**Tape-guided waiter robot for restaurant chains**

**Who and why**
- Restaurant chains that run their own robots and pay for their repairs.
- It carries dishes from kitchen to table, saves staff walking and draws guests.
- It looks like a waitress in a long dress, holding out one tray.

**Carrying**
- Payload 10 kg; flat tray area at least 420 × 280 mm, 850 to 1,100 mm above the floor.
- A guest may lean on a tray corner with 200 N: no tipping, no lasting bend.
- The tray comes off for washing without tools.

**Moving**
- At least 0.5 m/s laden, on level floors.
- Crosses 3 mm floor lips, dry or freshly mopped.
- At most 700 mm wide, 800 mm deep, 1,800 mm high; turns round within a 1.0 m circle.
- At most 65 kg, so that two people can lift it.
- Stops within 0.3 m from full speed, also when power fails. One failed part must not defeat the stop button.

**Fits into**
- The chains' 30 mm magnetic floor tape and 125 kHz floor tags.
- Their 29.4 V, 4 A chargers.

**Power**
- 24 V, 50 W average, 8 hours between charges.

**With people**
- Senses people ahead at floor and table height.
- Speaks; is called by handset or radio; a guest's touch beside the tray sends it home.

**Surroundings**
- Indoors, 5 to 35 °C, damp kitchen air, splashes, daily wiping.

**Repair**
- The chain's technician changes a wheel drive in 30 minutes with hand tools, leaving the figure on.
- Battery, fuses and electronics are reached through one cover.

**Volume and cost**
- 150 a year.
- Factory cost at most €2,500, tooling included over two years.

**Maker**
- A general machine builder with sheet, tube, machining, welding, coating, printing and assembly shops, and regular suppliers of castings, plastic and composite mouldings, pressings, springs, rubber and circuit boards.

**Design reasoning**

## What the dining room asks

The robot is tall, narrow and loaded in front. Laden it weighs about 71 kg: 61 kg estimated plus 10 kg of food. The hard case is 200 N on a front corner of the tray. Sizes below are in mm; "ahead" counts from the two masts in the figure.

## Layouts weighed

| Choice | Taken | Rejected, and why |
|---|---|---|
| Arms | fixed | Moving: each shoulder drive would have to hold 125 N m |
| Support | two drive wheels, four casters | Drive wheels and one front caster: the empty robot's weight lies an estimated 20 mm behind the axle, so it falls back |
| Axle | 80 ahead of the masts | Under the masts: the tray corner sweeps 1,026, over the 1.0 m limit |
| Drive wheels | sprung | Rigid: uneven floors leave a tyre hanging between casters |
| Load path | steel skeleton | Load-bearing shells: thick, and slow to repair |
| Shells | rotomoulded | Injection moulded: large tools for 150 a year. Laminated: hand work on every piece |

## Keeping a tall figure upright

The hem is 690 wide. The tray front lies 455 ahead and the hem's back 249 behind, so the robot is 704 deep. About the axle, the tray corner sweeps a circle of 888.

The width is for pushes from the side. A 600 hem would leave the casters 192 from the middle and the robot 3.5 kg lighter, and 564 N × 0.192 m / 1.225 m = 88 N at the shoulder would push it over when empty. They stand 237 out, which takes 116 N.

When driving forward, the front casters touch the floor 289 ahead, under the middle of the tray at 280. Food therefore hardly tips the robot. A lean on the front edge has a lever of 166: 200 N × 0.166 m = 33 N m. With the centre of gravity an estimated 195 behind the contact, weight gives 697 N × 0.195 m = 136 N m. The sprung tyres take 380 N × 0.209 m = 79 N m of that, which leaves 57 N m holding the rear casters down.

## Who carries the tray

A bent steel tube in each arm carries the tray; the shells carry nothing. The loaded corner lies outside the arms, so the near arm takes 200 × 438/378 = 232 N at 447 from the shoulder, or 104 N m. Half the food adds 14 N m and the tray about 6, so I design for 125 N m.

The tube is 20 × 20 × 2, with a section modulus of about 730 mm³: 125,000/730 = 171 MPa. Inside the elbow the curve raises it to about 190 MPa. S355 gives a factor of 1.9 there; S235 would leave 1.2. At the shoulder two 6 mm dowels, 40 apart, take 3.1 kN each, 110 MPa in shear. The moment twists a 50 × 25 × 2 beam at 28 MPa and goes into the two masts, of the same tube, at about 40 MPa even if one takes it all.

## Two wheels that keep gripping

Each wheel has a 60 W brushless motor and a 50:1 gearhead: 0.191 × 50 × 0.72 = 6.9 N m, or 69 N at a 200 mm tyre. At 60 rpm that gives 0.63 m/s; the controller holds the robot to 0.5 m/s, for the sake of its stop.

For a 3 mm lip, the 50 mm front casters need 0.54 of their load. The sums above leave them 697 − 380 − 57/0.458 = 193 N, so that is 104 N, against 138 N from both drives.

Each gearmotor rides on a swing arm, pivoted 130 ahead of the axle and 46 above the floor. A spring presses each tyre down with 190 N, arm and motor weight included. Dry grip is 0.6 × 380 = 228 N, above what the drives give at rated torque. On a wet floor it falls to about 0.3 × 380 = 114 N, only 10 N above the 104 N that a lip asks. With 135 N on each tyre it would be 81 N, against 137 N for the heavier loaded casters. The low pivot adds 46/130 = 0.35 N of tyre load per newton of drive.

The gearhead's own bearings carry the wheel. If a crest puts the whole laden robot on two tyres, each takes 348 N, against a shaft rating of 450 N. The tyre's middle lies 5 beyond the shaft's end, so the rating is to be confirmed there.

## Stopping without power

Two relays in series feed the motor drivers, and each coil has its own contact in the stop button. When either relay drops, its rest contact lays two 5.6 ohm resistors, side by side, across the drivers. The motors then brake with no supply and no software. The energy is small: ½ × 71 × 0.5² = 9 J.

With a single resistor, one break would let the robot coast. So each has its own lead and must stop the robot alone. As this braking fades with speed, it must start at 71 × 0.5² / 0.3 = 59 N. At 0.5 m/s the wheels turn at 48 rpm and the motors give about 60/3.8 × 48/60 = 12.6 V, of which the drivers' diodes keep 1.4. With 0.35 ohm guessed for the windings, one resistor carries 11.2/5.95 = 1.88 A and brakes with 12.6 × 1.88 / (0.72 × 0.5) = 66 N; both brake with about 125 N. From 0.63 m/s each would need 94 N, and the two together would lift the rear casters.

## A dress that grows

Skirt, torso, head and arm shells are PA6, which takes paint better than rotomoulding's usual polyethylene. It also swells in damp air; I allow 1%. The hem's six screws and the hatch's four stand in slots that point to the middle of their pattern. The torso stands 3 clear of the arms, and a printed collar centres it on the neck tube while leaving it free to rise.

## Pieces, materials and processes

| Pieces | Material | Process, and what it asks |
|---|---|---|
| Skirt, torso, head, arm shells | PA6, 3 to 4 mm | rotomoulded: even wall, rounded edges, openings cut afterwards |
| Hands, neck collar | ASA | printed: no tool; teardrop holes in the hands |
| Ear pods | ABS | injection moulded: small tool, 1° draft |
| Visor; tray | acrylic; ABS | formed from sheet; 10° draft on the tray |
| Tray carrier, rim, posts | stainless 304 | laser cut, bent, turned, welded |
| Base plate, 8 mm | S235 | laser cut, tapped, reamed |
| Frame, masts, neck tube, beams, arm blocks | S235 | sawn stock, welded |
| Mast plate, shoulder flanges | S235 | laser cut, welded in |
| Arm tubes | S355 | one bend of radius 60 |
| Swing arms, forks, skirt brackets, battery strap | S235 | laser cut and bent |
| Battery posts | S235 | sawn tube |
| Hubs, pins, spring posts | C45 | turned |
| Hatch, board panel, yoke, shims, hangers, loudspeaker bracket | aluminium 5052 | laser cut, most bent |
| Neck socket | aluminium 6061 | sawn and milled |
| Suspension springs | spring steel | coiled |
| Battery and palm pads | foam | cut from sheet |
| Circuit boards | FR4 | etched |

Bought: motors, gearheads, wheels, casters, battery, motor drivers, sensors, switches and loudspeaker. The cost aim decides this split: sheet and stock lengths for the skeleton, moulds only where the figure shows.

## Sensing, power and leads

At 8 h × 50 W = 400 Wh, a 24 V, 20 Ah pack (480 Wh) is enough when new. It stands low, behind the axle. The guide bar hangs 25 above the floor on aluminium, clear of the steel plate. Three ultrasonic sensors look out of the skirt and two infrared switches from under the tray. A touch switch sits at each end of the tray.

The controller and power boards and the motor drivers hang on an upright panel facing the rear hatch; a small board in the head lights the visor. One loom climbs the masts under three ties and ends at plugs on the neck tube. From there a lead runs inside each arm to a plug under the tray. The head's leads have a 600 mm loop, so the head can be laid on the tray while still plugged in.

## Building it and keeping it running

1. Casters, frame and drive modules go on the base plate, then panel, battery and loom.
2. The dress drops over the masts and is screwed from below.
3. The arms enter the shoulders and the tray carrier joins them. The shoulder screws are tightened last, through the neck.
4. Collar, head, tray and hatch follow.

Fork, arm, spring, motor and wheel form one module. Unplugged at the hatch, it drops out of the raised robot after four screws, and two dowels locate the next one. The tray lies loose in its rim and is pushed up through windows in the carrier.

## Check against the brief

- **Payload, 10 kg:** the arms hold it by calculation; the carrier is to be tested.
- **Tray:** met; about 470 × 320 flat against 420 × 280, 960 above the floor within 850 to 1,100, rim top at 986, lifts out by hand.
- **200 N lean:** arms, shoulder joints and masts hold by calculation; the carrier's corner, its dip and tipping are to be tested.
- **Speed:** met, held to the 0.5 m/s asked; the drives could do 0.63 m/s, but not the stop.
- **3 mm lips:** met dry by calculation, 138 N of drive against 0.54 × 193 = 104 N. Not shown wet: 0.3 × 380 = 114 N of grip, and more through the low pivot, is a narrow margin. The wet grip is a guess, so the lip is to be tested on a freshly mopped floor, and a softer tread fitted if the tyres slip.
- **Size and turning:** depth, height and circle met: 704 of 800, 1,600 of 1,800 and 888 of 1,000. Width not shown: the 690 hem takes 697 when swollen by 1%, which leaves 3 for its moulding scatter under the 700 allowed. The moulder must confirm that, or the hem be narrowed.
- **Mass:** 61 kg estimated, leads included, of the 65 allowed; to be weighed.
- **Stop in 0.3 m:** 71 × 0.5² / 125 = 0.14 m estimated, and 71 × 0.5² / 66 = 0.27 m if one resistor is broken. Either relay alone cuts both drives. The motors' voltage and windings are estimates, and both resistors together come barely under the 130 N allowed below, and over the 110 N for food far forward; so each alone and both together are to be tested, and their resistance trimmed to suit.
- **Tape, tags, charger:** provided for; to be tested on site.
- **8 hours:** 480/50 = 9.6 h nominal; to be tested with an aged pack. Below 400/480 = 83% of its capacity it falls short, so it must be replaced by then or chosen larger.
- **People:** sensors, voice, calling and touch are fitted; detection to be tested.
- **Surroundings:** swelling allowed for; splashes, daily wiping and 5 to 35 °C to be tested. The hatch's open slots face the controller board, and a splash guard there isn't in the model yet; it must be added first.
- **Repair:** battery, fuses, drivers and the two main boards are behind one hatch; missed for the light board in the head. Will the chains accept cutting the visor off its tape to change that board? The 30-minute drive change is to be timed.
- **Cost:** not costed, so the €2,500 isn't shown; it needs suppliers' prices, with the tooling spread over 300 robots, before release. Rotomoulded shells, sheet and tube parts and bought drives serve it.

Weak spots, of which I accept only the last:
- Even with the widest hem allowed, the robot is easy to push over sideways: 598 N × 0.237 m / 1.225 m = 116 N at the shoulder. The casters on the pushed side lift earlier, because the sprung tyre there helps. With the casters swung inward by their trail of 20, it takes only 106 N. A push test must show whether low ballast is needed too, for which 4 kg are left. As these add only 39 N × 0.217 m / 1.225 m = 7 N, a failed test means asking the chains for more width or mass. The model that follows has no ballast, and the test holds up its release.
- Full motor braking can lift the rear casters. With the centre of gravity an estimated 0.5 m up, 160 N at peak torque gives 80 N m, less 12 as the low pivots ease the tyres, against the 57 that hold them down. Braking should stay under about 130 N; to be tested. Food 100 ahead of the tray's middle takes 98 N × 0.1 m = 10 N m off the 57 and brings that down to about 110 N, so weight must be moved back: with resistors weak enough for 110 N together, one alone would miss the 0.3 m stop. I set the drivers' current limit in braking, not in driving, to 120 N; the two resistors together start at about 125 N.
- There is no holding brake, so the robot must not be parked on a ramp.

design.py (build123d, millimetres) builds the pieces and their assembly, and ends with product, the parts list, where each made piece names the folder of its shop programs. Part 1 of 3:

FILE: design.py
import math
from functools import cache

from build123d import *


SIDES = (1, -1)  # the robot's left, then its right

WALL = 4
HEM_Z, WAIST_Z, NECK_TOP = 25, 910, 1336
HEM_EDGE, SHELL_EDGE, NECK_BEVEL = 12, 7, 6
# Rows: height, half width, front, back, fullness
SKIRT = [(HEM_Z, 343, 325, 325, 4), (60, 345, 327, 326, 4), (140, 332, 316, 311, 3.8), (270, 297, 284, 279, 3.5), (400, 261, 251, 245, 3.3),
         (535, 221, 216, 210, 3.0), (670, 182, 176, 171, 2.8), (800, 147, 132, 129, 2.6), (WAIST_Z, 111, 87, 86, 2.5)]
TORSO = [(WAIST_Z, 113, 89, 88, 2.5), (955, 116, 90, 86, 2.5), (1010, 119, 96, 85, 2.5), (1060, 129, 116, 88, 2.6), (1110, 142, 136, 94, 2.7),
         (1150, 151, 139, 98, 2.8), (1200, 160, 118, 100, 2.8), (1245, 163, 88, 92, 2.8), (1272, 159, 68, 78, 2.7), (1286, 135, 57, 66, 2.5),
         (1294, 95, 52, 58, 2.2), (1303, 60, 50, 52, 2), (1316, 49, 48, 49, 2), (1330, 48, 48, 48, 2), (1360, 48, 48, 48, 2)]
SHOULDER_X, SHOULDER_GAP = 148.5, 3  # the flat beside each arm, and the room for the shells' scatter and swelling
WAIST_HOLE, NECK_HOLE, SHOULDER_HOLE = 110, 76, 70
SPIGOT, SPIGOT_PLAY = (128, 14), 1  # on top of the skirt, centres the torso
WAIST_SCREWS = [(88, 0), (72, 40), (-72, 40), (-88, 0), (-72, -40), (72, -40)]
HEM_GAP = 8  # between the base plate and the hem's flange
# The skirt is cut dry and then grows by up to 1% with damp and warmth. Its slots and those of the hatch point to their middle, so that both stay centred as it does.
HEM_SLOT, HATCH_SLOT = (12.5, 3.5, 1), (4.5, 0.5, 2.5)  # width, travel toward the middle and away from it
HEM_SLEEVE, HEM_FLOAT = (6.4, 12, 20, 1), 0.5  # a steel sleeve, longer than the wall, takes each screw's preload to the bracket and lets the hem slide: bore, barrel, flange, its thickness
SONAR_Z, SONAR_X, PANEL_HOLE, SONAR_SLEEVE = 120, (-163, 0, 163), 22, 22.4
START_Z, START_BEZEL, EYE_Z, NUT_SAG = 884, (44, 32), 757, (0.21, 0.12)  # a flat nut stands off the hollow wall by its sag
GRILLE_Z, GRILLE_ROWS, GRILLE_PITCH, GRILLE_HOLE = 812, (5, 6, 7, 6, 5), 14, 4
HATCH_Z, HATCH, HATCH_R, HATCH_T, HATCH_DEPTH, HATCH_LAP = 348, (250, 416), 20, 2, 18, 17
HATCH_OPENING_R, HATCH_SCREWS, HATCH_VENT = 30, (224, 390), (110, 5, 12, 6)  # vent: length, width, pitch, count
CONTROLS_Z, CONTROLS, CONTROLS_DEPTH, CONTROLS_PITCH = 720, (150, 60), 12, 48  # stop button, main switch and charge socket

SKIN = 3
HEAD = [(1317, 36, 42, 36, 2), (1324, 55, 68, 54, 2), (1337, 70, 94, 68, 2.1), (1358, 90, 116, 86, 2.4), (1385, 108, 126, 104, 2.6), (1425, 117, 130, 120, 2.7),
        (1475, 118, 130, 127, 2.7), (1515, 117, 124, 123, 2.7), (1542, 111, 114, 112, 2.6), (1565, 94, 94, 94, 2.3), (1584, 66, 66, 66, 2.1), (1596, 34, 34, 34, 2), (1600, 9, 9, 9, 2)]
HEAD_NECK, HEAD_ACCESS = 110, 9  # the neck rises into it as the shells swell
VISOR_TOP, VISOR_CHIN, VISOR_CORNER_Z, VISOR_HALF, VISOR_R, VISOR_BACK = 1537, 1358, 1390, 114, 16, -74
VISOR_T, TAPE_T, TAPE_W = 2.4, 0.8, 7  # foam tape round the window takes up the scatter of head and visor
FACE_Z, FACE_WINDOW, FACE_WINDOW_Y, FACE_SPACER = 1465, (194, 110, 20), -72, 40
YOKE_T, YOKE_W, YOKE_END, YOKE_SCREW_PITCH = 3, 80, 48, 50
SHIM = (70, 40, 2)  # between yoke and head; picked from 0.5 to 4 thick to suit each moulding
POD_Y, POD_Z, POD_D, POD_SEAT, POD_RIM, POD_CROWN, POD_STUD = 12, 1482, 140, 98, 23, 30, 35
POD_T, POD_DRAFT, POD_BOSS, POD_GAP = 2.5, 1, 11, 1
LEAD_TIE_X, LEAD_TIE_HOLE, LEAD_TIE = 34, 4, (2.5, 1, 4, 14)  # holds the head's leads to the yoke's lower edge: width, thickness, room for the leads, reach
MIC_AT, MIC_TILT, MIC = (0, -68, 1324), 70, (6, 5)  # under the chin

# Arms; the hands are printed
ARM_X, ARM_Y, SHOULDER_Z, FOREARM_Z, ELBOW_R, WRIST_Y = 189, 10, 1225, 913, 60, -217
ELBOW_Y, ELBOW_Z = ARM_Y - ELBOW_R, FOREARM_Z + ELBOW_R
# Rows: y, z, lean, inner x, outer x, half depth, fullness
ARM = [(ARM_Y, 1280, 0, -54, -17, 13, 2), (ARM_Y, 1274, 0, -64, 8, 28, 2.2), (ARM_Y, 1259, 0, -69, 27, 41, 2.4), (ARM_Y, 1232, 0, -67, 37, 47, 2.5),
       (ARM_Y, 1190, 0, -56, 38, 47, 2.5), (ARM_Y, 1130, 0, -43, 38, 43, 2.3), (ARM_Y, 1050, 0, -37, 37, 39, 2.1), (ARM_Y, 1000, 0, -36, 36, 37, 2),
       *[(ELBOW_Y + ELBOW_R * math.cos(math.radians(a)), ELBOW_Z - ELBOW_R * math.sin(math.radians(a)), a, -36, 36, half, 2) for a, half in ((0, 37), (22, 37), (45, 38), (68, 37), (90, 36))],
       (-105, FOREARM_Z, 90, -34, 34, 33, 2), (-165, FOREARM_Z, 90, -29, 29, 28, 2), (WRIST_Y - 10, FOREARM_Z, 90, -26, 26, 25, 2)]
PALM = [(WRIST_Y + 6, FOREARM_Z, 90, -26, 26, 25, 2), (-237, FOREARM_Z, 90, -30, 28, 24, 2.1), (-275, FOREARM_Z, 90, -43, 35, 21, 2.5),
        (-310, FOREARM_Z, 90, -47, 37, 20, 2.9), (-335, FOREARM_Z, 90, -46, 36, 17, 3), (-346, FOREARM_Z, 90, -41, 31, 12, 3), (-350, FOREARM_Z, 90, -33, 23, 6, 3)]
FINGERS = [(-34, 52), (-15, 64), (5, 70), (24, 63)]  # x and length, from the little finger to the index
KNUCKLE_Y, FINGER_R, FINGER_CURL = -333, 9, 6
THUMB_ROOT, THUMB_TIP, THUMB_R = (18, -243, 912), (39, -311, 915), 11
PALM_Z, PALM_PAD, PALM_PAD_R, PALM_PAD_GRIP = 927, (70, 100, 10), 8, 0.6  # a pad on each palm hugs the tray posts and covers their holes
ARM_FLAT = SHOULDER_X + SHOULDER_GAP - ARM_X
ARM_PORT, ELBOW_HOLE, WRIST_HOLE, LEAD_HOLE, LEAD_HOLE_Y, LEAD_SLEEVE = 78, 64, 42, 25, -150, 8  # ways for the tube and the leads
UPPER_SCREWS, FORE_SCREWS, HAND_SCREW, DIMPLE = (1020, 1140), (-90, -180), -283, (14, 2, 3)  # dimple: floor, its corner, draft
PRINT_PLAY, POST_FLOAT, ARM_HOLE = 0.3, 1.5, 5  # the holes for the arm screws leave the shells room to swell

# Tray
TRAY_Y, TRAY_TOP, TRAY, TRAY_R, RIM = -280, 986, (500, 350), 18, (2, 28)  # held close to the waist
TRAY_T, TRAY_DRAFT, TRAY_FILLET, TRAY_PLAY, RIM_GAP = 2.5, 10, 6, 1, 0.5
CARRIER_T, CARRIER_Z = 3, TRAY_TOP - RIM[1]
CARRIER_WINDOWS = [(x, y, 92, depth) for x in (-104, 0, 104) for y, depth in ((-66, 116), (80, 152))]  # the tray is pushed out through them
TAB_X, TAB, TAB_LEAN, TAB_HOLE, TAB_HOLE_UP = 260, (80, 84), 4, 16, 18
TOUCH, TOUCH_T, TOUCH_BEVEL, TOUCH_PITCH, TOUCH_DROP = 86, 21, 1.2, 60, 40  # 86 mm wall box, screws 60 apart
PROXY_X, PROXY_Y, PROXY_DROP, PROXY_TAB = 115, -150, 21, (32, 36)  # M18 x 1 barrels
POST_D, POST_HEAD, POST_Y = 14, (40, 4), (-250, -317)  # the head spreads the load of a hand on a corner
TRAY_PLUG = (226, 57)  # under the carrier

# Chassis
CHASSIS_Y, PLATE_Z, PLATE_T, PLATE, PLATE_R = -80, 70, 8, (590, 554), 80
DECK_Z = PLATE_Z + PLATE_T
DRIVE_WAY = [(46, -50), (120, -50), (120, -84), (156, -84), (156, -108), (226, -108), (226, 112), (156, 112), (156, 50), (46, 50)]  # a whole drive drops out through it
GROMMET_Y, GROMMET_HOLE = -105, 25
CASTERS = [(s * 237, y) for y in (-229, 229) for s in SIDES]  # as far out as they can swivel inside the hem
CASTER_PLATE, CASTER_PITCH, CASTER_T, CASTER_TRAIL, CASTER_WHEEL = 60, 46, 2.5, 20, (50, 20)
BRACKET_T, BRACKET_W, BRACKET_WEB, BRACKET_IN, BRACKET_OUT = 3, 30, 4.5, (13, 24), (22, 32)  # in and out: screw, end
BRACKETS = [Pos(s * x, y) * Rot(0, 0, a if s > 0 else 180 - a) for x, y, a in ((60, -PLATE[1] / 2, -90), (PLATE[0] / 2, 0, 0), (130, PLATE[1] / 2, 90)) for s in SIDES]
BATTERY, BATTERY_Y, PAD, PAD_X = (180, 76, 148), 232, (60, 60, 10), 55
STRAP_T, STRAP_L, STRAP_PLAY, STRAP_LIP, PAD_SQUEEZE = 2, 216, 2, 25, 3.2
STRAP_POST, STRAP_POST_THREAD = (10, 5), 14  # outside and bore
BATTERY_Z, STRAP_ROOF = DECK_Z + PAD[2] - PAD_SQUEEZE, BATTERY[2] + PAD[2] - PAD_SQUEEZE
LIGHT_T = 2  # aluminium sheet of board panel and brackets
HANGER_Y, HANGER, HANGER_PITCH, HANGER_SCREW_Y, SENSOR_DROP = (-182, -84), (130, 28, 44), 80, 17, 31
GUIDE_BAR, TAG_READER = (170, 18, 28), (100, 60, 22)

# Drive units; lengths along the axle count from the gearhead's face
FACE_X, TYRE_D, TYRE_W, TRACK = 160, 200, 40, 400
AXLE_Z = TYRE_D / 2
RATIO, MOTOR_RPM, MOTOR_NM, GEAR_EFFICIENCY = 50, 3000, 0.191, 0.72
MOTOR_SQUARE, MOTOR_R, MOTOR_PCD, SHAFT_OFFSET = 80, 6, 94, 15  # 80 mm frame gearhead; its own ball bearings carry the wheel
MOTOR_FLANGE, MOTOR_PILOT, MOTOR_SHAFT = 8, (40, 2), (8, 14, 7.5)  # shaft: diameter, length, across its flat
GEARHEAD_L, MOTOR_L, PILOT, SHAFT, SHAFT_SHOULDER, SHAFT_THREAD = 42, 66, (34, 6), (15, 35), (20, 8), 14
KEY = (5, 22, 3, 2.3)  # DIN 6885: size, length, depth in shaft and in hub
KEY_Z = SHAFT[1] - KEY[1] - 2
MOTOR_SCREWS = [(x * MOTOR_PCD / math.sqrt(8), SHAFT_OFFSET + y * MOTOR_PCD / math.sqrt(8)) for x in SIDES for y in SIDES]
HUB_NOSE, HUB_FLANGE, HUB_PILOT, HUB_PCD, HUB_LEAD = (28, 15), (56, 6), (30, 7), 43, 0.5
HUB_FACE = HUB_NOSE[1] + HUB_FLANGE[1]
HUB_L = HUB_FACE + HUB_PILOT[1]  # 1 past the shaft's end, so that the end screw clamps the hub on the shaft's shoulder
RIM_D, RIM_BORE, WEB_T, WEB_HOLES, WEB_PCD = 176, 164, 6, (6, 25), 112
WEB_Z = FACE_X + SHAFT_SHOULDER[1] + HUB_FACE - (TRACK - TYRE_W) / 2
TREAD = (30, 4, 12, 3)  # notches a side, width, length, depth
END_WASHER = (5.3, 24, 2.5)
AHEAD = Rot(0, 0, 180)
SWING_T, SWING_FLOOR, SWING_EAR, SCREW_WAY = 4, 26, 14, 13  # the nearer pivot screws pass through the floor
PIVOT_Y, PIVOT_Z, PIVOT_D, PIVOT_W, PIVOT_SPAN, PIVOT_PLAY = 130, 46, 10, 36, 56, 0.5
BUSH, BUSH_LEAD = (14, 6, 18, 1.5), 0.4  # outside, length, flange, its thickness
PIVOT_X, FORK_SPAN = FACE_X + SWING_T - PIVOT_SPAN / 2, PIVOT_SPAN + 2 * (BUSH[3] + PIVOT_PLAY + SWING_T)
FORK_TONGUE, FORK_STATIONS, FORK_PITCH = (44, 48, 170), (98, 160), 20  # tongue: width, near end, far end; at each station a dowel between two screws
PIN_HEAD, PIN_GROOVE, PIN_END = (15, 3), (8, 1.05), 4  # groove for E-clip DIN 6799 8
SPRING_Y, SPRING_SLOT = 66, (13, 19)
SPRING_WIRE, SPRING_D, SPRING_COILS, SPRING_FREE = 3.2, 28, 5.5, 60.5  # with the drive's weight 190 N on each tyre, and 154 N at full droop
SPRING_Z = SWING_FLOOR + SWING_T
SPRING_FITTED = PLATE_Z - SWING_T - SPRING_Z
STEM_D, CAP, CAP_GAP, BUFFER = 12, (24, 4), 7, (20, 30)
POST_L = PLATE_Z + CAP_GAP + CAP[1] - SPRING_Z
SWING = (-4.6, 5.1)  # the tyre rises 10 until the buffer meets the fork, and drops 12 until the post's cap does

# Frame
TUBE, TUBE_DEEP, TUBE_WALL, TUBE_R = 25, 50, 2, 3
FOOT_Y, FOOT, FOOT_SCREW_X, MAST_X, RAIL_L = 140, (200, 30, 8), 75, 30, 296
MAST_Z = DECK_Z + FOOT[2] + TUBE_DEEP
MAST_PLATE, MAST_PLATE_R = (92, 68, 10), 14
MAST_TOP = SHOULDER_Z - TUBE / 2 - MAST_PLATE[2]
NECK_Y, NECK_TUBE, NECK_WALL, NECK_END, NECK_VENT, NECK_SCREWS, NECK_PLUG_Z = -18, 25, 4, 1500, 10, (1462, 1486), 1390
COLLAR, COLLAR_FLANGE, COLLAR_BORE, COLLAR_WINDOW, COLLAR_WINDOW_Y = (75.5, 16), (84, 4), 25.6, (44, 24, 8), 14  # centres the torso on the mast, and leaves it free in height
COLLAR_RIB, NECK_NOTCH = (5.5, 12, 1.5), 6  # the collar's bore is eccentric, so a rib in a notch of the neck keeps it from turning: diameter, length, lead-in
SOCKET, SOCKET_BORE, SOCKET_SCREWS, SOCKET_THREAD = (40, 60), (25.3, 50), (28, 34), (9, 12)  # thread: its depth, and that of its drill
SOCKET_Z, DOG = NECK_END - SOCKET_BORE[1], (4, 3, 4.2)  # the neck screws' points: diameter, length, hole
YOKE_Y = NECK_Y - SOCKET[0] / 2 - YOKE_T
ARM_TUBE, ARM_TUBE_END, BLOCK_T, FLANGE_T = 20, -330, 8, 5
FLANGE_SCREWS, FLANGE_DOWELS, FLANGE_ENDS = (21, -21), (5, -35), (29, -43)  # the dowels carry the tray's moment
# Once arm and beam are welded they are screwed together, drilled and reamed as one through ways in the arm tube, and marked as a pair.
REAMER_WAY = 7
BEAM_START, BEAM_MITRE, BEAM_SCREWS, BEAM_DOWEL = 12, 22, [(17, 24), (29, -4)], (39, 12)  # the screws lie under the neck's opening
BEAM_END = ARM_X - ARM_TUBE / 2 - BLOCK_T - FLANGE_T
TIE_Z = (600, 850, 1120)

# Electrics, on an upright panel behind the masts that faces the hatch; places are across it and above the floor
PANEL_W, PANEL_Z, PANEL_LIP, PANEL_SCREW_Z = 210, (166, 522), 16, (174, 513)
STANDOFF, BOARD_T, BOARD_R, BOARD_INSET = (4.2, 8), 1.6, 3, 5
CONTROLLER, CONTROLLER_AT, CONTROLLER_PROP = (190, 100), (0, 455), 30
POWER_BOARD, POWER_AT = (130, 90), (-33, 352)
FACE_BOARD = (156, 76)
CONTROLLER_SOCKETS = {name: (x, -42) for name, x in (("left driver", -70), ("tags", -45), ("voice", -22), ("power", 10), ("guide", 34), ("radio", 52), ("right driver", 72))}
CONTROLLER_SOCKETS |= {name: (x, 42) for name, x in (("left sonar", -77), ("middle sonar", -62), ("start", -49), ("left arm", -26), ("face", 0), ("right arm", 26), ("remote", 50), ("right sonar", 70))}
POWER_SOCKETS = {"battery": (-42, 32), "switch": (0, 32), "charger": (28, 34), "stop": (46, 31), "left driver": (-40, -32), "right driver": (-10, -32), "brake": (22, -35), "second brake": (58, -20), "controller": (44, -34)}
FACE_SOCKET, SWITCH_PEGS = (0, -24), (3, -3, 6.2)  # the pegs of the Mega-Fit socket: diameter and place
# Cased units: width, length, height; centres
DRIVER, DRIVER_AT = (62, 96, 28), [(-70, 240), (70, 240)]
VOICE, VOICE_AT = (56, 76, 22), (0, 240)
RADIO, RADIO_AT = (34, 54, 16), (83, 352)
RESISTOR, RESISTOR_AT = (28, 28, 16), [(49, 327), (49, 377)]  # either stops the robot alone
EAR, EAR_T = 10, 2
PLUG, HEAD_PLUG_W, PLUG_PEG = (16, 36, 9), 12, (6, 3)  # a mated pair of in-line plugs: six ways for an arm, four in a narrower shell for the head
SONAR_DEPTH, START_DEPTH, CONTROL_DEPTH, PROXY_DEPTH, SPEAKER_DEPTH = 22, 18, 34, 34, 28  # behind their panels
SPEAKER, SPEAKER_PITCH, SPEAKER_HOLE, SPEAKER_Y, SPEAKER_Z = 66, 54, 58, -98, 805
SPEAKER_STEP, SPEAKER_SCREW_Z, SPEAKER_BRACKET = 762, 735, (84, 724, 841)  # width, foot, top

CLEAR = {3: 3.4, 4: 4.5, 5: 5.5, 6: 6.6, 8: 9}
PITCH = {3: 0.5, 4: 0.7, 5: 0.8, 6: 1, 8: 1.25}
HEADS = {"ISO4762": {3: (5.5, 3, 2.5), 4: (7, 4, 3), 5: (8.5, 5, 4), 6: (10, 6, 5), 8: (13, 8, 6)}, "ISO7380": {3: (5.7, 1.65, 2), 4: (7.6, 2.2, 2.5), 6: (10.5, 3.3, 4)}}
# Every screw of the chassis, the drive units, the shoulders and the tray goes in with medium threadlocker.
SCREWS = {
    "Caster screw": ("ISO7380", 6, 10), "Pivot screw": ("ISO7380", 6, 12), "Battery screw": ("ISO7380", 6, 16), "Post screw": ("ISO4762", 6, 60), "Gearhead screw": ("ISO4762", 5, 12), "Motor screw": ("ISO4762", 5, 16),
    "Wheel screw": ("ISO4762", 5, 12), "Hub screw": ("ISO4762", 5, 12), "Frame screw": ("ISO4762", 8, 16), "Strap screw": ("ISO7380", 6, 10),
    "Hanger screw": ("ISO7380", 4, 8), "Sensor screw": ("ISO7380", 4, 8), "Panel screw": ("ISO7380", 4, 8), "Unit screw": ("ISO7380", 3, 6),
    "Board screw": ("ISO7380", 3, 6), "Mast screw": ("ISO7380", 4, 8), "Speaker screw": ("ISO7380", 3, 6), "Hem screw": ("ISO7380", 6, 12),
    "Skirt screw": ("ISO7380", 6, 16), "Waist screw": ("ISO7380", 4, 10), "Hatch screw": ("ISO7380", 4, 6), "Arm screw": ("ISO7380", 4, 10),
    "Flange screw": ("ISO4762", 6, 12), "Shoulder screw": ("ISO4762", 8, 35), "Yoke screw": ("ISO7380", 4, 10), "Face screw": ("ISO7380", 3, 8),
    "Head screw": ("ISO7380", 3, 12), "Ear screw": ("ISO4762", 5, 50), "Touch screw": ("ISO7380", 4, 8), "Tray screw": ("ISO4762", 6, 35)}
INSERT = (4, 5, 4)  # thread, hole, length
CLINCH, CLINCH_SHANK = {3: (4.2, 6.3, 1.5), 5: (6.4, 8.7, 2), 6: (8.7, 11, 4)}, 0.9  # hole, body, its height
RIVET_NUT, WASHER, TRAY_WASHER = (6, 10), (4.3, 9, 0.8), (6.4, 12, 1.6)
DOWEL, DOWEL_PROUD, DOWEL_TIGHT, DOWEL_SLIP, DOWEL_CLEAR = (6, 10), 4, 5.98, 6.02, 6.1  # ISO 2338; a reamed hole takes it where it carries load, a drilled one where it only locates
# Spacers are welded through both walls of a tube, so that a screw cannot crush it: bore, outside, length. Those in the arms let the tray's screws float by 1 each way.
BEAM_SPACER, ARM_SPACER, SPACER_PLAY = (8.4, 14, TUBE + 2), (8, 12, ARM_TUBE), 0.2

UP = (Align.CENTER, Align.CENTER, Align.MIN)
DOWN = (Align.CENTER, Align.CENTER, Align.MAX)
X, Y, Z = Vector(1, 0, 0), Vector(0, 1, 0), Vector(0, 0, 1)


# Shapes and features that several pieces share

def facing(at, way):
    """A place at a point, its z axis pointing that way."""
    return Plane(at, z_dir=way).location


def across(side, x, y, z):
    """A place whose z axis points out to that side, and whose y axis points up."""
    return Plane((side * x, y, z), x_dir=side * Y, z_dir=side * X).location


def corners(width, depth):
    return [(x * width / 2, y * depth / 2) for x in SIDES for y in SIDES]


def mounts(board):
    """A board's screws: at its corners, and behind the controller's two rows of sockets."""
    return corners(board[0] - 2 * BOARD_INSET, board[1] - 2 * BOARD_INSET) + [(0, s * CONTROLLER_PROP) for s in SIDES if board == CONTROLLER]


def bore(d, depth, *places):
    """Holes that go down from each place."""
    with Locations(*places):
        Cylinder(d / 2, depth, align=DOWN, mode=Mode.SUBTRACT)


def outline(*points):
    with BuildSketch() as sketch:
        Polygon(*points, align=None)
    return sketch.sketch


def turned(*points):
    """A round body from its profile of radii and heights."""
    revolve(Plane.XZ * outline(*points), Axis.Z)


def slab(size, radius, z=0.0, mode=Mode.ADD):
    with BuildSketch(Plane.XY.offset(z)) as sketch:
        RectangleRounded(size[0], size[1], radius)
    extrude(sketch.sketch, size[2], mode=mode)


def folded(plane, width, thick, *points):
    """A strip bent through the corners of its middle line, at an inside radius of one thickness."""
    points = [Vector(p) for p in points]
    lefts = [Z.cross(b - a).normalized() for a, b in zip(points, points[1:])]
    mitres = [(a + b) * (thick / 2 / (1 + a.dot(b))) for a, b in zip(lefts[:1] + lefts, lefts + lefts[-1:])]
    with BuildSketch() as section:
        Polygon(*(p + m for p, m in zip(points, mitres)), *[p - m for p, m in zip(points, mitres)][::-1], align=None)
        for p, m, a, b in zip(points[1:], mitres[1:], lefts, lefts[1:]):
            inward = m * math.copysign(1, a.cross(b).Z)
            fillet(section.vertices().sort_by_distance(p + inward)[0], thick)
            fillet(section.vertices().sort_by_distance(p - inward)[0], 2 * thick)
    extrude(plane * section.sketch, width / 2, both=True)


def radial_slots(points, width, inward, outward):
    """A slot round each point, along its line to the origin."""
    with BuildSketch() as slots:
        for p in map(Vector, points):
            with Locations(p + p.normalized() * (outward - inward) / 2):
                SlotCenterToCenter(inward + outward, width, rotation=math.degrees(math.atan2(p.Y, p.X)))
    return slots.sketch


def box_section(width, depth):
    with BuildSketch() as section:
        RectangleRounded(width, depth, TUBE_R)
        RectangleRounded(width - 2 * TUBE_WALL, depth - 2 * TUBE_WALL, TUBE_R - TUBE_WALL, mode=Mode.SUBTRACT)
    return section.sketch


def blend(rows, count):
    """Rows at even steps, on curves that pass through the given ones and never overshoot them."""
    steps = [math.dist(a[:-1], b[:-1]) for a, b in zip(rows, rows[1:])]
    rates = [[(v - u) / h for u, v in zip(a, b)] for a, b, h in zip(rows, rows[1:], steps)]
    slopes = [rates[0], *([2 * p * q / (p + q) if p * q > 0 else 0 for p, q in zip(a, b)] for a, b in zip(rates, rates[1:])), rates[-1]]
    out = []
    for i in range(count):
        s, k = i * sum(steps) / (count - 1), 0
        while k < len(steps) - 1 and s > steps[k]:
            s, k = s - steps[k], k + 1
        t, h = s / steps[k], steps[k]
        out.append([(1 + 2 * t) * (1 - t) ** 2 * a + t * (1 - t) ** 2 * h * p + t * t * (3 - 2 * t) * b + t * t * (t - 1) * h * q
                    for a, b, p, q in zip(rows[k], rows[k + 1], slopes[k], slopes[k + 1])])
    return out


def oval(half, front, back, fullness, count):
    """Points round an oval: a fullness of 2 is an ellipse, 4 a rounded square."""
    for k in range(count):
        c, s = math.cos(t := math.tau * (k / count + 0.25)), math.sin(t)
        r = (abs(c) ** fullness + abs(s) ** fullness) ** (-1 / fullness)
        yield half * r * c, (back if s > 0 else front) * r * s


def skin(rings, depth):
    """The smooth solid that lies a depth inside rings of points; its two ends are flat."""
    wires, count = [], len(rings[0])
    for i, ring in enumerate(rings):
        rise = [b - a for a, b in zip(rings[max(i - 1, 0)], rings[min(i + 1, len(rings) - 1)])]
        points = [p - (ring[(k + 1) % count] - ring[k - 1]).cross(rise[k]).normalized() * depth for k, p in enumerate(ring)]
        if i in (0, len(rings) - 1):
            up = (ring[count // 4] - ring[0]).cross(ring[count // 2] - ring[0]).normalized()
            level = sum(p.dot(up) for p in points) / count
            points = [p - r * ((p.dot(up) - level) / r.dot(up)) for p, r in zip(points, rise)]
        wires.append(Wire([Edge.make_spline(points, periodic=True, parameters=list(range(count + 1)))]))
    return Solid.make_loft(wires)


def trunk(rows, depth, count, lean=0.0):
    return skin([[Vector(x, y + lean * (rows[-1][0] - z), z) for x, y in oval(*size, 32)] for z, *size in blend(rows, count)], depth)


def limb(rows, depth, count, round_count=20):
    return skin([[Vector((x0 + x1) / 2 + u, y + v * math.cos(math.radians(lean)), z + v * -math.sin(math.radians(lean))) for u, v in oval((x1 - x0) / 2, half, half, fullness, round_count)]
                 for y, z, lean, x0, x1, half, fullness in blend(rows, count)[::-1]], depth)


def closed(form, z0, z1, depth, radii, half=400):
    """A rotomoulded body between two flat ends, or its room; radii round the lower edge, then the upper."""
    form = form.intersect(Solid.make_box(2 * (half - depth), 1000, z1 - z0 - 2 * depth, Plane((depth - half, -500, z0 + depth)))).solid()
    for end, radius in zip((0, -1), radii):
        form = form.fillet(radius - depth, form.faces().filter_by(Plane.XY).sort_by(Axis.Z)[end].edges())
    return form


def dimple(d, corner, draft, depth):
    """The mould's peg for a recess with its floor at z = 0, grown by a depth."""
    slope, length = math.radians(draft), 60
    r = d / 2 + depth / math.cos(slope) - depth * math.tan(slope)
    with BuildPart() as peg:
        with Locations((0, 0, -depth)):
            Cone(r, r + length * math.tan(slope), length, align=UP)
        fillet(peg.faces().sort_by(Axis.Z)[0].edges(), corner + depth)
    return peg.part


def shell(form, wall, holes):
    """A rotomoulded shell with its drilled holes."""
    with BuildPart() as part:
        add(form(0))
        add(form(wall), mode=Mode.SUBTRACT)
        for d, depth, mouths in holes:
            bore(d, depth + 1, *(m * Pos(0, 0, 1) for m in mouths))
    return part.part


# Skirt, torso and hatch

@cache
def skirt_skin(depth):
    return closed(trunk(SKIRT, depth, 24, CHASSIS_Y / (WAIST_Z - HEM_Z)), HEM_Z, WAIST_Z, depth, (HEM_EDGE, SHELL_EDGE))


@cache
def on_skirt(x, z, way=-1, depth=0.0):
    """A place on the skirt's front (-1) or back (1), facing out, its y axis upward."""
    point, normal = max(skirt_skin(0).find_intersection_points(Axis((x, 0, z), Y)), key=lambda hit: way * hit[0].Y)
    normal = Vector(normal.X if x else 0, normal.Y, normal.Z).normalized() * math.copysign(1, way * normal.Y)
    return Plane(point - normal * depth, x_dir=Z.cross(normal), z_dir=normal).location


def hatch_seat():
    return on_skirt(0, HATCH_Z, 1, HATCH_DEPTH)


def control_seats():
    return [on_skirt(0, CONTROLS_Z, 1, CONTROLS_DEPTH) * Pos(k * CONTROLS_PITCH, 0) for k in (0, -1, 1)]


def front_seats():
    return [on_skirt(0, z) for z in (START_Z, EYE_Z)]


def grille():
    return [on_skirt(0, GRILLE_Z) * Pos((k - (count - 1) / 2) * GRILLE_PITCH, (row - 2) * GRILLE_PITCH * 0.8) for row, count in enumerate(GRILLE_ROWS) for k in range(count)]


def hem_points():
    return [(b * Pos(BRACKET_OUT[0], 0)).position for b in BRACKETS]


def hem_screws():
    return [facing(p + (0, CHASSIS_Y, HEM_Z), -Z) for p in hem_points()]


def skirt_holes():
    """Diameter, depth and mouths of the skirt's drilled holes."""
    return [(PANEL_HOLE, 8, [on_skirt(x, SONAR_Z) for x in SONAR_X]),
            (PANEL_HOLE + 0.5, 8, control_seats() + front_seats()),
            (GRILLE_HOLE, 14, grille()),
            (INSERT[1], 8, [hatch_seat() * Pos(p) for p in corners(*HATCH_SCREWS)]),
            (CLEAR[4], 8, [Pos(*p, WAIST_Z) for p in WAIST_SCREWS]),
            (WAIST_HOLE, 8, [Pos(0, 0, WAIST_Z + SPIGOT[1])])]


def hem_opening():
    return PLATE[0] + 2 * HEM_GAP, PLATE[1] + 2 * HEM_GAP, PLATE_R + HEM_GAP


def hatch_opening():
    return HATCH[0] - 2 * HATCH_LAP, HATCH[1] - 2 * HATCH_LAP, HATCH_OPENING_R


@cache
def skirt_form(depth):
    """The skirt as moulded, or its room: the hatch and the controls lie on flat seats in its back, and a spigot stands on its waist."""
    grow = 1 + depth * math.tan(math.pi / 8)
    with BuildPart() as form:
        add(skirt_skin(depth))
        with Locations((0, 0, WAIST_Z - depth)):
            Cylinder(SPIGOT[0] / 2 - depth, SPIGOT[1], align=UP)
        root, top = form.edges().filter_by(GeomType.CIRCLE).filter_by(lambda e: abs(e.radius + depth - SPIGOT[0] / 2) < 0.01).sort_by(Axis.Z)
        fillet(top, SHELL_EDGE - depth)
        if depth:
            fillet(form.edges().sort_by_distance(root @ 0.5)[0], depth)
        for seat, (width, height) in ((hatch_seat(), HATCH), (control_seats()[0], CONTROLS)):
            with BuildSketch(Plane(seat).offset(-depth)):
                RectangleRounded(width + 2 * grow, height + 2 * grow, HATCH_R + grow)
            extrude(amount=HATCH_DEPTH + 2 * WALL, taper=-45, mode=Mode.SUBTRACT)
    return form.part


def make_skirt():
    with BuildPart() as skirt:
        add(shell(skirt_form, WALL, skirt_holes()))
        for plane, opening in ((Plane((0, CHASSIS_Y, HEM_Z)), hem_opening()), (Plane(hatch_seat()), hatch_opening())):
            with BuildSketch(plane):
                RectangleRounded(*opening)
            extrude(amount=WALL + 1, both=True, mode=Mode.SUBTRACT)
        extrude(Pos(0, CHASSIS_Y, HEM_Z) * radial_slots(hem_points(), *HEM_SLOT), WALL + 1, both=True, mode=Mode.SUBTRACT)
    return skirt.part


def torso_holes():
    return [(SPIGOT[0] + 2 * SPIGOT_PLAY, 8, [facing((0, 0, WAIST_Z), -Z)]),
            (INSERT[1], 8, [facing((*p, WAIST_Z), -Z) for p in WAIST_SCREWS]),
            (SHOULDER_HOLE, 8, [facing((s * SHOULDER_X, ARM_Y, SHOULDER_Z), s * X) for s in SIDES]),
            (NECK_NOTCH, 8, [Pos(0, NECK_HOLE / 2, NECK_TOP)]),
            (NECK_HOLE, 8, [Pos(0, 0, NECK_TOP)])]


@cache
def torso_form(depth):
    r, reach = TORSO[-1][1] - NECK_BEVEL - depth * math.sqrt(2), 2.5 * NECK_BEVEL
    with BuildPart() as form:
        add(closed(trunk(TORSO, depth, 56), WAIST_Z, NECK_TOP, depth, (SHELL_EDGE,), SHOULDER_X))
        revolve(Plane.XZ * outline((r - 1, NECK_TOP + 1), (r + reach, NECK_TOP - reach), (r + reach, NECK_TOP + 1)), Axis.Z, mode=Mode.SUBTRACT)
    return form.part


def make_torso():
    return shell(torso_form, WALL, torso_holes())


def make_neck_collar():
    """Its origin is the top of the neck."""
    r, flange, (rib, length, lead_in) = COLLAR[0] / 2, COLLAR_FLANGE[0] / 2, COLLAR_RIB
    with BuildPart() as collar:
        turned((0, -COLLAR[1]), (r - 3, -COLLAR[1]), (r, 5 - COLLAR[1]), (r, 0), (flange, 0), (flange, COLLAR_FLANGE[1] - 0.5), (flange - 0.5, COLLAR_FLANGE[1]), (0, COLLAR_FLANGE[1]))
        with Locations((0, NECK_HOLE / 2)):
            add(make_round((0, -length), (rib / 2 - lead_in, -length), (rib / 2, 2 * lead_in - length), (rib / 2, 0), (0, 0)))
        with Locations(facing((0, NECK_Y, -COLLAR[1]), -Z)):
            CounterSinkHole(COLLAR_BORE / 2, COLLAR_BORE / 2 + 1, counter_sink_angle=90)
        with BuildSketch(), Locations((0, COLLAR_WINDOW_Y)):
            RectangleRounded(*COLLAR_WINDOW)
        extrude(amount=COLLAR[1], both=True, mode=Mode.SUBTRACT)
    return collar.part


def make_hatch():
    length, width, pitch, count = HATCH_VENT
    slots = radial_slots(corners(*HATCH_SCREWS), *HATCH_SLOT)
    with BuildPart() as hatch:
        with BuildSketch():
            RectangleRounded(*HATCH, HATCH_R)
            add(slots, mode=Mode.SUBTRACT)
            with Locations((0, HATCH[1] / 4)), GridLocations(0, pitch, 1, count):
                SlotOverall(length, width, mode=Mode.SUBTRACT)
        extrude(amount=HATCH_T)
    return hatch.part


# Head

@cache
def head_skin(depth):
    return trunk(HEAD, depth, 28)


def visor_outline(grow=0.0):
    """The visor from the front: x across, y is height."""
    with BuildSketch() as sketch:
        with BuildLine():
            Polyline((VISOR_HALF, VISOR_CORNER_Z), (VISOR_HALF, VISOR_TOP), (-VISOR_HALF, VISOR_TOP), (-VISOR_HALF, VISOR_CORNER_Z))
            ThreePointArc((-VISOR_HALF, VISOR_CORNER_Z), (0, VISOR_CHIN), (VISOR_HALF, VISOR_CORNER_Z))
        make_face()
        fillet(sketch.vertices(), VISOR_R)
        if grow:
            offset(amount=grow)
    return sketch.sketch


def make_visor():
    with BuildPart() as visor:
        extrude(Plane.XZ.offset(-VISOR_BACK) * visor_outline(), 100, dir=-Y)
        add(head_skin(-TAPE_T - VISOR_T), mode=Mode.INTERSECT)
        add(head_skin(-TAPE_T), mode=Mode.SUBTRACT)
    return visor.part


def make_visor_tape():
    width, height, radius = FACE_WINDOW
    with BuildPart() as tape:
        with BuildSketch(Plane((0, VISOR_BACK + 5, FACE_Z), x_dir=X, z_dir=-Y)):
            for grow, mode in ((1 + TAPE_W, Mode.ADD), (1, Mode.SUBTRACT)):
                RectangleRounded(width + 2 * grow, height + 2 * grow, radius + grow, mode=mode)
        extrude(amount=100)
        add(head_skin(-TAPE_T), mode=Mode.INTERSECT)
        add(head_skin(0), mode=Mode.SUBTRACT)
    return tape.part


def pod_seats(out=0.0):
    return [across(s, POD_SEAT + out, POD_Y, POD_Z) for s in SIDES]


def yoke_screws(out=0.0):
    return [seat * Pos(k * YOKE_SCREW_PITCH / 2, 0) for seat in pod_seats(out) for k in SIDES]


def neck_screws(y):
    return [facing((0, y, z), Y) for z in NECK_SCREWS]


def socket_screws(y):
    return [facing((x, y, SOCKET_Z + SOCKET[1] / 2 + z), -Y) for x, z in corners(*SOCKET_SCREWS)]


def mic_seat():
    return Pos(MIC_AT) * Rot(MIC_TILT + 90, 0, 0)


def face_seat():
    return Plane((0, YOKE_Y - FACE_SPACER, FACE_Z), x_dir=X, z_dir=-Y).location


def lead_tie_at():
    return Vector(LEAD_TIE_X, YOKE_Y, FACE_Z - YOKE_W / 2)


def head_holes():
    return [(HEAD_NECK, 18, [facing((0, 0, HEAD[0][0]), -Z)]),
            (HEAD_ACCESS, 16, neck_screws(max(row[3] for row in HEAD))),
            (MIC[0] + 0.2, 8, [mic_seat()]),
            (CLEAR[5], 6, pod_seats()),
            (CLEAR[3], 6, yoke_screws())]


@cache
def head_form(depth):
    with BuildPart() as form:
        add(head_skin(depth))
        with Locations(*pod_seats()):
            add(dimple(POD_D + 2 * POD_GAP, POD_GAP, 45, depth), mode=Mode.SUBTRACT)
    return form.part


def make_head():
    with BuildPart() as head:
        add(shell(head_form, SKIN, head_holes()))
        with BuildSketch(Plane((0, FACE_WINDOW_Y, FACE_Z), x_dir=X, z_dir=-Y)):
            RectangleRounded(*FACE_WINDOW)
        extrude(amount=70, mode=Mode.SUBTRACT)
    return head.part


def make_head_yoke():
    out = -SKIN - SHIM[2]
    x, y = POD_SEAT + out - YOKE_T / 2, YOKE_Y + YOKE_T / 2
    with BuildPart() as yoke:
        folded(Plane.XY.offset(FACE_Z), YOKE_W, YOKE_T, (-x, YOKE_END), (-x, y), (x, y), (x, YOKE_END))
        chamfer(yoke.edges().filter_by(Axis.X).group_by(Axis.Y)[-1], 8)
        bore(CLINCH[5][0], YOKE_T, *pod_seats(out))
        bore(CLINCH[3][0], YOKE_T, *yoke_screws(out))
        bore(CLEAR[4], YOKE_T, *socket_screws(YOKE_Y))
        bore(LEAD_TIE_HOLE, YOKE_T, facing(lead_tie_at() + Z * (LEAD_TIE[3] + LEAD_TIE_HOLE / 4), -Y))
        bore(CLEAR[3], YOKE_T, *(face_seat() * Pos(*p, -FACE_SPACER) for p in mounts(FACE_BOARD)))
    return yoke.part


def make_yoke_shim():
    with BuildPart() as shim:
        slab(SHIM, 6)
        bore(CLEAR[5], SHIM[2], Pos(0, 0, SHIM[2]))
        bore(CLEAR[3], SHIM[2], *(Pos(s * YOKE_SCREW_PITCH / 2, 0, SHIM[2]) for s in SIDES))
    return shim.part


def make_neck_socket():
    """It slips over the neck tube until its floor stands on the tube's end; its origin is the middle of its mouth."""
    side, height = SOCKET
    with BuildPart() as block:
        Box(side, side, height, align=UP)
        with Locations(facing((0, 0, 0), -Z)):
            CounterSinkHole(SOCKET_BORE[0] / 2, SOCKET_BORE[0] / 2 + 1, SOCKET_BORE[1], 90)
        bore(6, side / 2, *(facing((0, side / 2, z - SOCKET_Z), Y) for z in NECK_SCREWS))
        for d, depth in zip((4, 4 - PITCH[4]), SOCKET_THREAD):
            bore(d, depth, *(Pos(0, 0, -SOCKET_Z) * p for p in socket_screws(-side / 2)))
    return block.part


def pod_form():
    """The ear pod's outside."""
    r = POD_D / 2
    top = r - POD_RIM * math.tan(math.radians(POD_DRAFT))
    with BuildPart() as form:
        with BuildSketch(Plane.XZ) as section:
            with BuildLine():
                Polyline((top, POD_RIM), (r, 0), (0, 0), (0, POD_STUD), (POD_BOSS / 2 - 0.5, POD_STUD), (POD_BOSS / 2, POD_CROWN))
                ThreePointArc((POD_BOSS / 2, POD_CROWN), (r / 2, POD_CROWN - 1.7), (top, POD_RIM))
            make_face()
            fillet(section.vertices().sort_by_distance((top, POD_RIM))[0], POD_T + 1)
            fillet(section.vertices().sort_by_distance((POD_BOSS / 2, POD_CROWN))[0], 1.5)
        revolve(axis=Axis.Z)
    return form.part


def make_ear_pod():
    r, boss, lean = POD_D / 2 - POD_T, POD_BOSS / 2, POD_RIM * math.tan(math.radians(POD_DRAFT))
    corner = (r - lean, POD_RIM - POD_T + 0.5)
    with BuildPart() as pod:
        add(pod_form())
        with BuildSketch(Plane.XZ) as room:
            with BuildLine():
                Polyline(corner, (r, 0), (boss, 0), (boss + lean, POD_CROWN - POD_T))
                ThreePointArc((boss + lean, POD_CROWN - POD_T), (r / 2, POD_CROWN - POD_T - 1.6), corner)
            make_face()
            fillet(room.vertices().sort_by(Axis.Y)[2:], 1)
        revolve(axis=Axis.Z, mode=Mode.SUBTRACT)
        Cone(CLEAR[5] / 2 + lean, CLEAR[5] / 2, POD_STUD, align=UP, mode=Mode.SUBTRACT)
    return pod.part


# Arms

@cache
def arm_skin(depth):
    return limb(ARM, depth, 46)


def mitre(way):
    """The elbow's joint face; its z axis points into the upper arm (1) or the forearm (-1)."""
    return Plane(Vector(0, ELBOW_Y, ELBOW_Z) + (Y - Z).normalized() * ELBOW_R, x_dir=X, z_dir=(0, way, way))


def upper_screws(out=0.0, side=1):
    return [facing((-side * (ARM_TUBE / 2 + out), ARM_Y, z), -side * X) for z in UPPER_SCREWS]


def fore_screws(out=0.0, side=1):
    return [facing((-side * (ARM_TUBE / 2 + out), y, FOREARM_Z), -side * X) for y in FORE_SCREWS]


def hand_screw(out=0.0):
    return facing((0, HAND_SCREW, FOREARM_Z - ARM_TUBE / 2 - out), -Z)


def arm_screws(out, side):
    return [*fore_screws(out, side), *upper_screws(out, side), hand_screw(out)]


def sleeve_form(depth, screws, *ends):
    """A length of the left arm between flat ends, with dimples that stand on the arm tube."""
    with BuildPart() as form:
        add(arm_skin(depth))
        for end in ends:
            split(bisect_by=end.offset(depth))
        with Locations(*screws(SKIN)):
            add(dimple(*DIMPLE, depth), mode=Mode.SUBTRACT)
    return form.part


@cache
def upper_arm_form(depth):
    return sleeve_form(depth, upper_screws, mitre(1), Plane.YZ.offset(ARM_FLAT))


@cache
def forearm_form(depth):
    return sleeve_form(depth, fore_screws, mitre(-1), Plane((0, WRIST_Y, 0), z_dir=Y))


def upper_arm_holes():
    return [(ELBOW_HOLE, 4, [mitre(-1).location]), (ARM_PORT, 4, [facing((ARM_FLAT, ARM_Y, SHOULDER_Z + sum(FLANGE_ENDS) / 2), -X)]), (ARM_HOLE, 5, upper_screws(SKIN))]


def lead_seat():
    return Pos(0, LEAD_HOLE_Y, FOREARM_Z + 30)


def forearm_holes():
    return [(ELBOW_HOLE, 4, [mitre(1).location]), (WRIST_HOLE, 4, [facing((0, WRIST_Y, FOREARM_Z), -Y)]), (LEAD_HOLE, 12, [lead_seat()]), (ARM_HOLE, 5, fore_screws(SKIN))]


@cache
def make_left_upper_arm():
    return shell(upper_arm_form, SKIN, upper_arm_holes())


def make_right_upper_arm():
    return mirror(make_left_upper_arm(), Plane.YZ)


@cache
def make_left_forearm():
    return shell(forearm_form, SKIN, forearm_holes())


def make_right_forearm():
    return mirror(make_left_forearm(), Plane.YZ)


def finger(x, length):
    rows = [(0, 0, 1), (0.45, 0.1, 1), (0.8, 0.55, 0.92), (0.94, 0.85, 0.78), (1, 1, 0.35)]
    return limb([(KNUCKLE_Y - length * along, FOREARM_Z + FINGER_CURL * rise, 90 + 2 * FINGER_CURL * along, x - FINGER_R * full, x + FINGER_R * full, FINGER_R * full, 2.2)
                 for along, rise, full in rows], 0, 14, 8)


@cache
def make_left_hand():
    thumb, under = Vector(THUMB_TIP) - Vector(THUMB_ROOT), FOREARM_Z - ARM_TUBE / 2
    with BuildPart() as hand:
        add(limb(PALM, 0, 20))
        add([finger(*f) for f in FINGERS])
        with BuildSketch(Plane(THUMB_ROOT, x_dir=thumb, z_dir=thumb.cross(Z))) as section:
            SlotCenterPoint((thumb.length / 2, 0), (0, 0), 2 * THUMB_R)
            split(bisect_by=Plane.XZ)
        revolve(axis=Axis(THUMB_ROOT, thumb))
        split(bisect_by=Plane((0, WRIST_Y, 0), z_dir=-Y))
        with Locations((0, sum(POST_Y) / 2 + PALM_PAD[1] / 2 + POST_FLOAT, PALM_Z)):
            Box(2 * PALM_PAD[0], 2 * PALM_PAD[1], 2 * PALM_PAD[2], align=(Align.CENTER, Align.MAX, Align.MIN), mode=Mode.SUBTRACT)
        with Locations((0, ARM_TUBE_END - 1, under)):
            Box(ARM_TUBE + 2 * PRINT_PLAY, 130, ARM_TUBE + 2 * PRINT_PLAY, align=(Align.CENTER, Align.MIN, Align.MIN), mode=Mode.SUBTRACT)
        for d, z, length, stations in ((POST_D + 2 * POST_FLOAT, FOREARM_Z, 30, POST_Y), (TRAY_WASHER[1] + 2 * POST_FLOAT, FOREARM_Z, -30, POST_Y), (9, under - SKIN, -20, [HAND_SCREW])):
            with BuildSketch(Plane.XY.offset(z)), Locations(*((0, y) for y in stations)):  # teardrops print without support
                Circle(d / 2)
                Rectangle(d / 2, d / 2, rotation=-135, align=Align.MIN)
            extrude(amount=length, mode=Mode.SUBTRACT)
        bore(CLEAR[4], SKIN, hand_screw(SKIN))
    return hand.part


def make_right_hand():
    return mirror(make_left_hand(), Plane.YZ)


def make_palm_pad():
    with BuildPart() as pad:
        slab(PALM_PAD, PALM_PAD_R)
        bore(POST_D - PALM_PAD_GRIP, PALM_PAD[2], *(Pos(0, y - sum(POST_Y) / 2, PALM_PAD[2]) for y in POST_Y))
    return pad.part


def make_arm_tube():
    with BuildPart() as tube:
        with BuildLine(Plane.YZ) as path:
            FilletPolyline((ARM_Y, SHOULDER_Z + FLANGE_ENDS[0] + 4), (ARM_Y, FOREARM_Z), (ARM_TUBE_END, FOREARM_Z), radius=ELBOW_R)
        sweep(Pos(0, ARM_Y, SHOULDER_Z + FLANGE_ENDS[0] + 4) * box_section(ARM_TUBE, ARM_TUBE), path.wire())
        bore(RIVET_NUT[0], ARM_TUBE, *fore_screws(), *upper_screws())
        bore(RIVET_NUT[0], 2 * TUBE_WALL, hand_screw())
        bore(REAMER_WAY, ARM_TUBE, *(facing((ARM_TUBE / 2, ARM_Y, SHOULDER_Z + z), X) for z in FLANGE_DOWELS + FLANGE_SCREWS))
        bore(ARM_SPACER[1] + SPACER_PLAY, ARM_TUBE, *(Pos(0, y, FOREARM_Z + ARM_TUBE / 2) for y in POST_Y))
    return tube.part


def make_arm_block():
    with BuildPart() as block:
        with Locations((0, sum(FLANGE_ENDS) / 2)):
            Box(ARM_TUBE, FLANGE_ENDS[0] - FLANGE_ENDS[1], BLOCK_T, align=UP)
        bore(6, BLOCK_T, *(Pos(0, y, BLOCK_T) for y in FLANGE_SCREWS))
        bore(DOWEL_TIGHT, BLOCK_T, *(Pos(0, y, BLOCK_T) for y in FLANGE_DOWELS))
    return block.part


def make_shoulder_flange():
    with BuildPart() as flange:
        with Locations((0, sum(FLANGE_ENDS) / 2)):
            Cylinder((FLANGE_ENDS[0] - FLANGE_ENDS[1]) / 2, FLANGE_T, align=UP)
        bore(CLEAR[6], FLANGE_T, *(Pos(0, y, FLANGE_T) for y in FLANGE_SCREWS))
        bore(DOWEL_SLIP, FLANGE_T, *(Pos(0, y, FLANGE_T) for y in FLANGE_DOWELS))
    return flange.part


def make_shoulder_beam():
    """Its z counts from the robot's middle; the mitred end clears the neck tube. Turned over, it serves the other side."""
    with BuildPart() as beam:
        extrude(box_section(TUBE_DEEP, TUBE), BEAM_END)
        split(bisect_by=Plane(Pos(0, 0, BEAM_START) * Rot(0, BEAM_MITRE, 0)))
        for d, places in ((BEAM_SPACER[1] + SPACER_PLAY, BEAM_SCREWS), (DOWEL_CLEAR, [BEAM_DOWEL])):
            bore(d, TUBE, *(facing((y - ARM_Y, TUBE / 2, x), Y) for x, y in places))
    return beam.part

# Tray

def tab_face(side):
    """The outer face of an end tab, at the middle of its touch switch, in the carrier's coordinates."""
    lean = math.radians(TAB_LEAN)
    corner = Vector(side * (TAB_X - CARRIER_T / 2), 0, -CARRIER_T / 2)
    out, down = Vector(side * math.cos(lean), 0, -math.sin(lean)), Vector(-side * math.sin(lean), 0, -math.cos(lean))
    return Plane(corner + down * TOUCH_DROP + out * (CARRIER_T / 2), x_dir=side * Y, z_dir=out).location


def proxy_seats():
    return [facing((s * PROXY_X, PROXY_Y - CARRIER_T / 2, -PROXY_DROP), -Y) for s in SIDES]


def make_tray_carrier():
    mid, lean = -CARRIER_T / 2, math.radians(TAB_LEAN)
    root = TAB_X - CARRIER_T / 2
    tip = (root - TAB[1] * math.sin(lean), mid - TAB[1] * math.cos(lean))
    with BuildPart() as carrier:
        with BuildSketch():
            RectangleRounded(*TRAY, TRAY_R)
            for x, y, width, depth in CARRIER_WINDOWS:
                with Locations((x, y)):
                    RectangleRounded(width, depth, 12, mode=Mode.SUBTRACT)
            with Locations(*((s * PROXY_X, PROXY_Y + 8) for s in SIDES)):
                Rectangle(PROXY_TAB[0] + 6, 60, align=(Align.CENTER, Align.MAX), mode=Mode.SUBTRACT)
        extrude(amount=-CARRIER_T)
        for s in SIDES:
            folded(Plane.XZ, TAB[0], CARRIER_T, (s * (TRAY[0] / 2 - 10), mid), (s * root, mid), (s * tip[0], tip[1]))
            folded(Plane.YZ.offset(s * PROXY_X), PROXY_TAB[0], CARRIER_T, (PROXY_Y + 12, mid), (PROXY_Y, mid), (PROXY_Y, -PROXY_TAB[1]))
            bore(CLEAR[4], CARRIER_T, *(tab_face(s) * Pos(k * TOUCH_PITCH / 2, 0) for k in SIDES))
            bore(TAB_HOLE, CARRIER_T, tab_face(s) * Pos(0, TAB_HOLE_UP))
        bore(18.5, CARRIER_T, *proxy_seats())
        bore(PLUG_PEG[0], CARRIER_T, *(Pos(s * TRAY_PLUG[0], TRAY_PLUG[1]) for s in SIDES))
    return carrier.part


def make_tray_rim():
    with BuildPart() as rim:
        with BuildSketch():
            RectangleRounded(*TRAY, TRAY_R)
            RectangleRounded(TRAY[0] - 2 * RIM[0], TRAY[1] - 2 * RIM[0], TRAY_R - RIM[0], mode=Mode.SUBTRACT)
            with Locations((0, TRAY[1] / 2)):
                Rectangle(RIM_GAP, 4 * RIM[0], mode=Mode.SUBTRACT)
        extrude(amount=RIM[1])
    return rim.part


def tray_form(depth, height):
    """The outside of the tray up to a height, or its inside."""
    slope = math.radians(TRAY_DRAFT)
    inset = RIM[0] + TRAY_PLAY + (RIM[1] - 1 - depth) * math.tan(slope) + depth / math.cos(slope)
    with BuildPart() as form:
        with BuildSketch(Plane.XY.offset(depth)):
            RectangleRounded(TRAY[0] - 2 * inset, TRAY[1] - 2 * inset, TRAY_R + 4 - inset)
        extrude(amount=height - depth, taper=-TRAY_DRAFT)
        fillet(form.faces().sort_by(Axis.Z)[0].edges(), TRAY_FILLET - depth)
    return form.part


def make_tray():
    with BuildPart() as tray:
        add(tray_form(0, RIM[1] - 1))
        add(tray_form(TRAY_T, RIM[1]), mode=Mode.SUBTRACT)
    return tray.part


TRAY_POST_L, TRAY_POST_THREAD = CARRIER_Z - CARRIER_T - FOREARM_Z - ARM_TUBE / 2, 16


def make_tray_post():
    r, head, neck = POST_D / 2, POST_HEAD[0] / 2, TRAY_POST_L - POST_HEAD[1]
    with BuildPart() as post:
        turned((3, 0), (r - 0.5, 0), (r, 0.5), (r, neck), (head - 0.5, neck), (head, neck + 0.5), (head, TRAY_POST_L), (2.5, TRAY_POST_L), (2.5, TRAY_POST_THREAD), (3, TRAY_POST_THREAD))
    return post.part


# Base plate and what hangs on it

def hanger_screws(y):
    return [(s * HANGER_PITCH / 2, y + HANGER_SCREW_Y) for s in SIDES]


def caster_screws():
    return [(x + u, y + v) for x, y in CASTERS for u, v in corners(CASTER_PITCH, CASTER_PITCH)]


def pivot_screws():
    return [(s * PIVOT_X + k * FORK_PITCH / 2, -y) for s in SIDES for y in FORK_STATIONS for k in SIDES]


def pivot_dowels():
    return [(s * PIVOT_X, -y) for s in SIDES for y in FORK_STATIONS]


def frame_screws():
    return corners(2 * FOOT_SCREW_X, 2 * FOOT_Y)


def battery_posts():
    return [(s * ((BATTERY[0] + STRAP_POST[0]) / 2 + STRAP_PLAY), BATTERY_Y) for s in SIDES]


def skirt_screws():
    return [tuple((b * Pos(-BRACKET_IN[0], 0)).position)[:2] for b in BRACKETS]


def make_base_plate():
    holes = {6: caster_screws() + pivot_screws() + pivot_dowels(), 4: [p for y in HANGER_Y for p in hanger_screws(y)],
             CLEAR[6]: battery_posts() + skirt_screws(), CLEAR[8]: frame_screws(), GROMMET_HOLE: [(0, GROMMET_Y)]}
    with BuildSketch() as ways:
        Polygon(*DRIVE_WAY, align=None)
        fillet(ways.vertices(), 6)
        mirror(about=Plane.YZ)
    with BuildPart() as plate:
        with BuildSketch():
            RectangleRounded(*PLATE, PLATE_R)
            add(ways.sketch, mode=Mode.SUBTRACT)
            for d, places in holes.items():
                with Locations(*places):
                    Circle(d / 2, mode=Mode.SUBTRACT)
        extrude(amount=PLATE_T)
    return plate.part


def bracket_nuts():
    return [Pos(-BRACKET_IN[0], 0, BRACKET_T), Pos(BRACKET_OUT[0], 0, HEM_Z + WALL + HEM_FLOAT + BRACKET_T - DECK_Z)]


def make_skirt_bracket():
    top, foot = (nut.position.Z - BRACKET_T / 2 for nut in bracket_nuts())
    with BuildPart() as bracket:
        folded(Plane.XZ, BRACKET_W, BRACKET_T, (-BRACKET_IN[1], top), (BRACKET_WEB, top), (BRACKET_WEB, foot), (BRACKET_OUT[1], foot))
        bore(CLINCH[6][0], BRACKET_T, *bracket_nuts())
    return bracket.part


def make_battery_strap():
    y, top = (BATTERY[1] + STRAP_T) / 2 + STRAP_PLAY, STRAP_T / 2
    with BuildPart() as strap:
        folded(Plane.YZ, STRAP_L, STRAP_T, (-y, -STRAP_LIP), (-y, top), (y, top), (y, -STRAP_LIP))
        bore(CLEAR[6], STRAP_T, *(Pos(x, 0, STRAP_T) for x, _ in battery_posts()))
    return strap.part


def make_battery_post():
    with BuildPart() as post:
        add(make_ring(*STRAP_POST[::-1], STRAP_ROOF))
        bore(6, STRAP_POST_THREAD, Pos(0, 0, STRAP_ROOF), facing((0, 0, 0), -Z))
    return post.part


def make_battery_pad():
    with BuildPart() as pad:
        slab(PAD, 4)
    return pad.part


def make_sensor_hanger():
    width, flange, drop = HANGER
    with BuildPart() as hanger:
        folded(Plane.YZ, width, LIGHT_T, (flange, -LIGHT_T / 2), (LIGHT_T / 2, -LIGHT_T / 2), (LIGHT_T / 2, -drop))
        bore(CLEAR[4], LIGHT_T, *hanger_screws(0))
        with BuildSketch(Plane.XZ):
            with Locations(*((s * HANGER_PITCH / 2, -SENSOR_DROP) for s in SIDES)):
                SlotCenterToCenter(10, CLEAR[4], rotation=90)
        extrude(amount=LIGHT_T, both=True, mode=Mode.SUBTRACT)
    return hanger.part
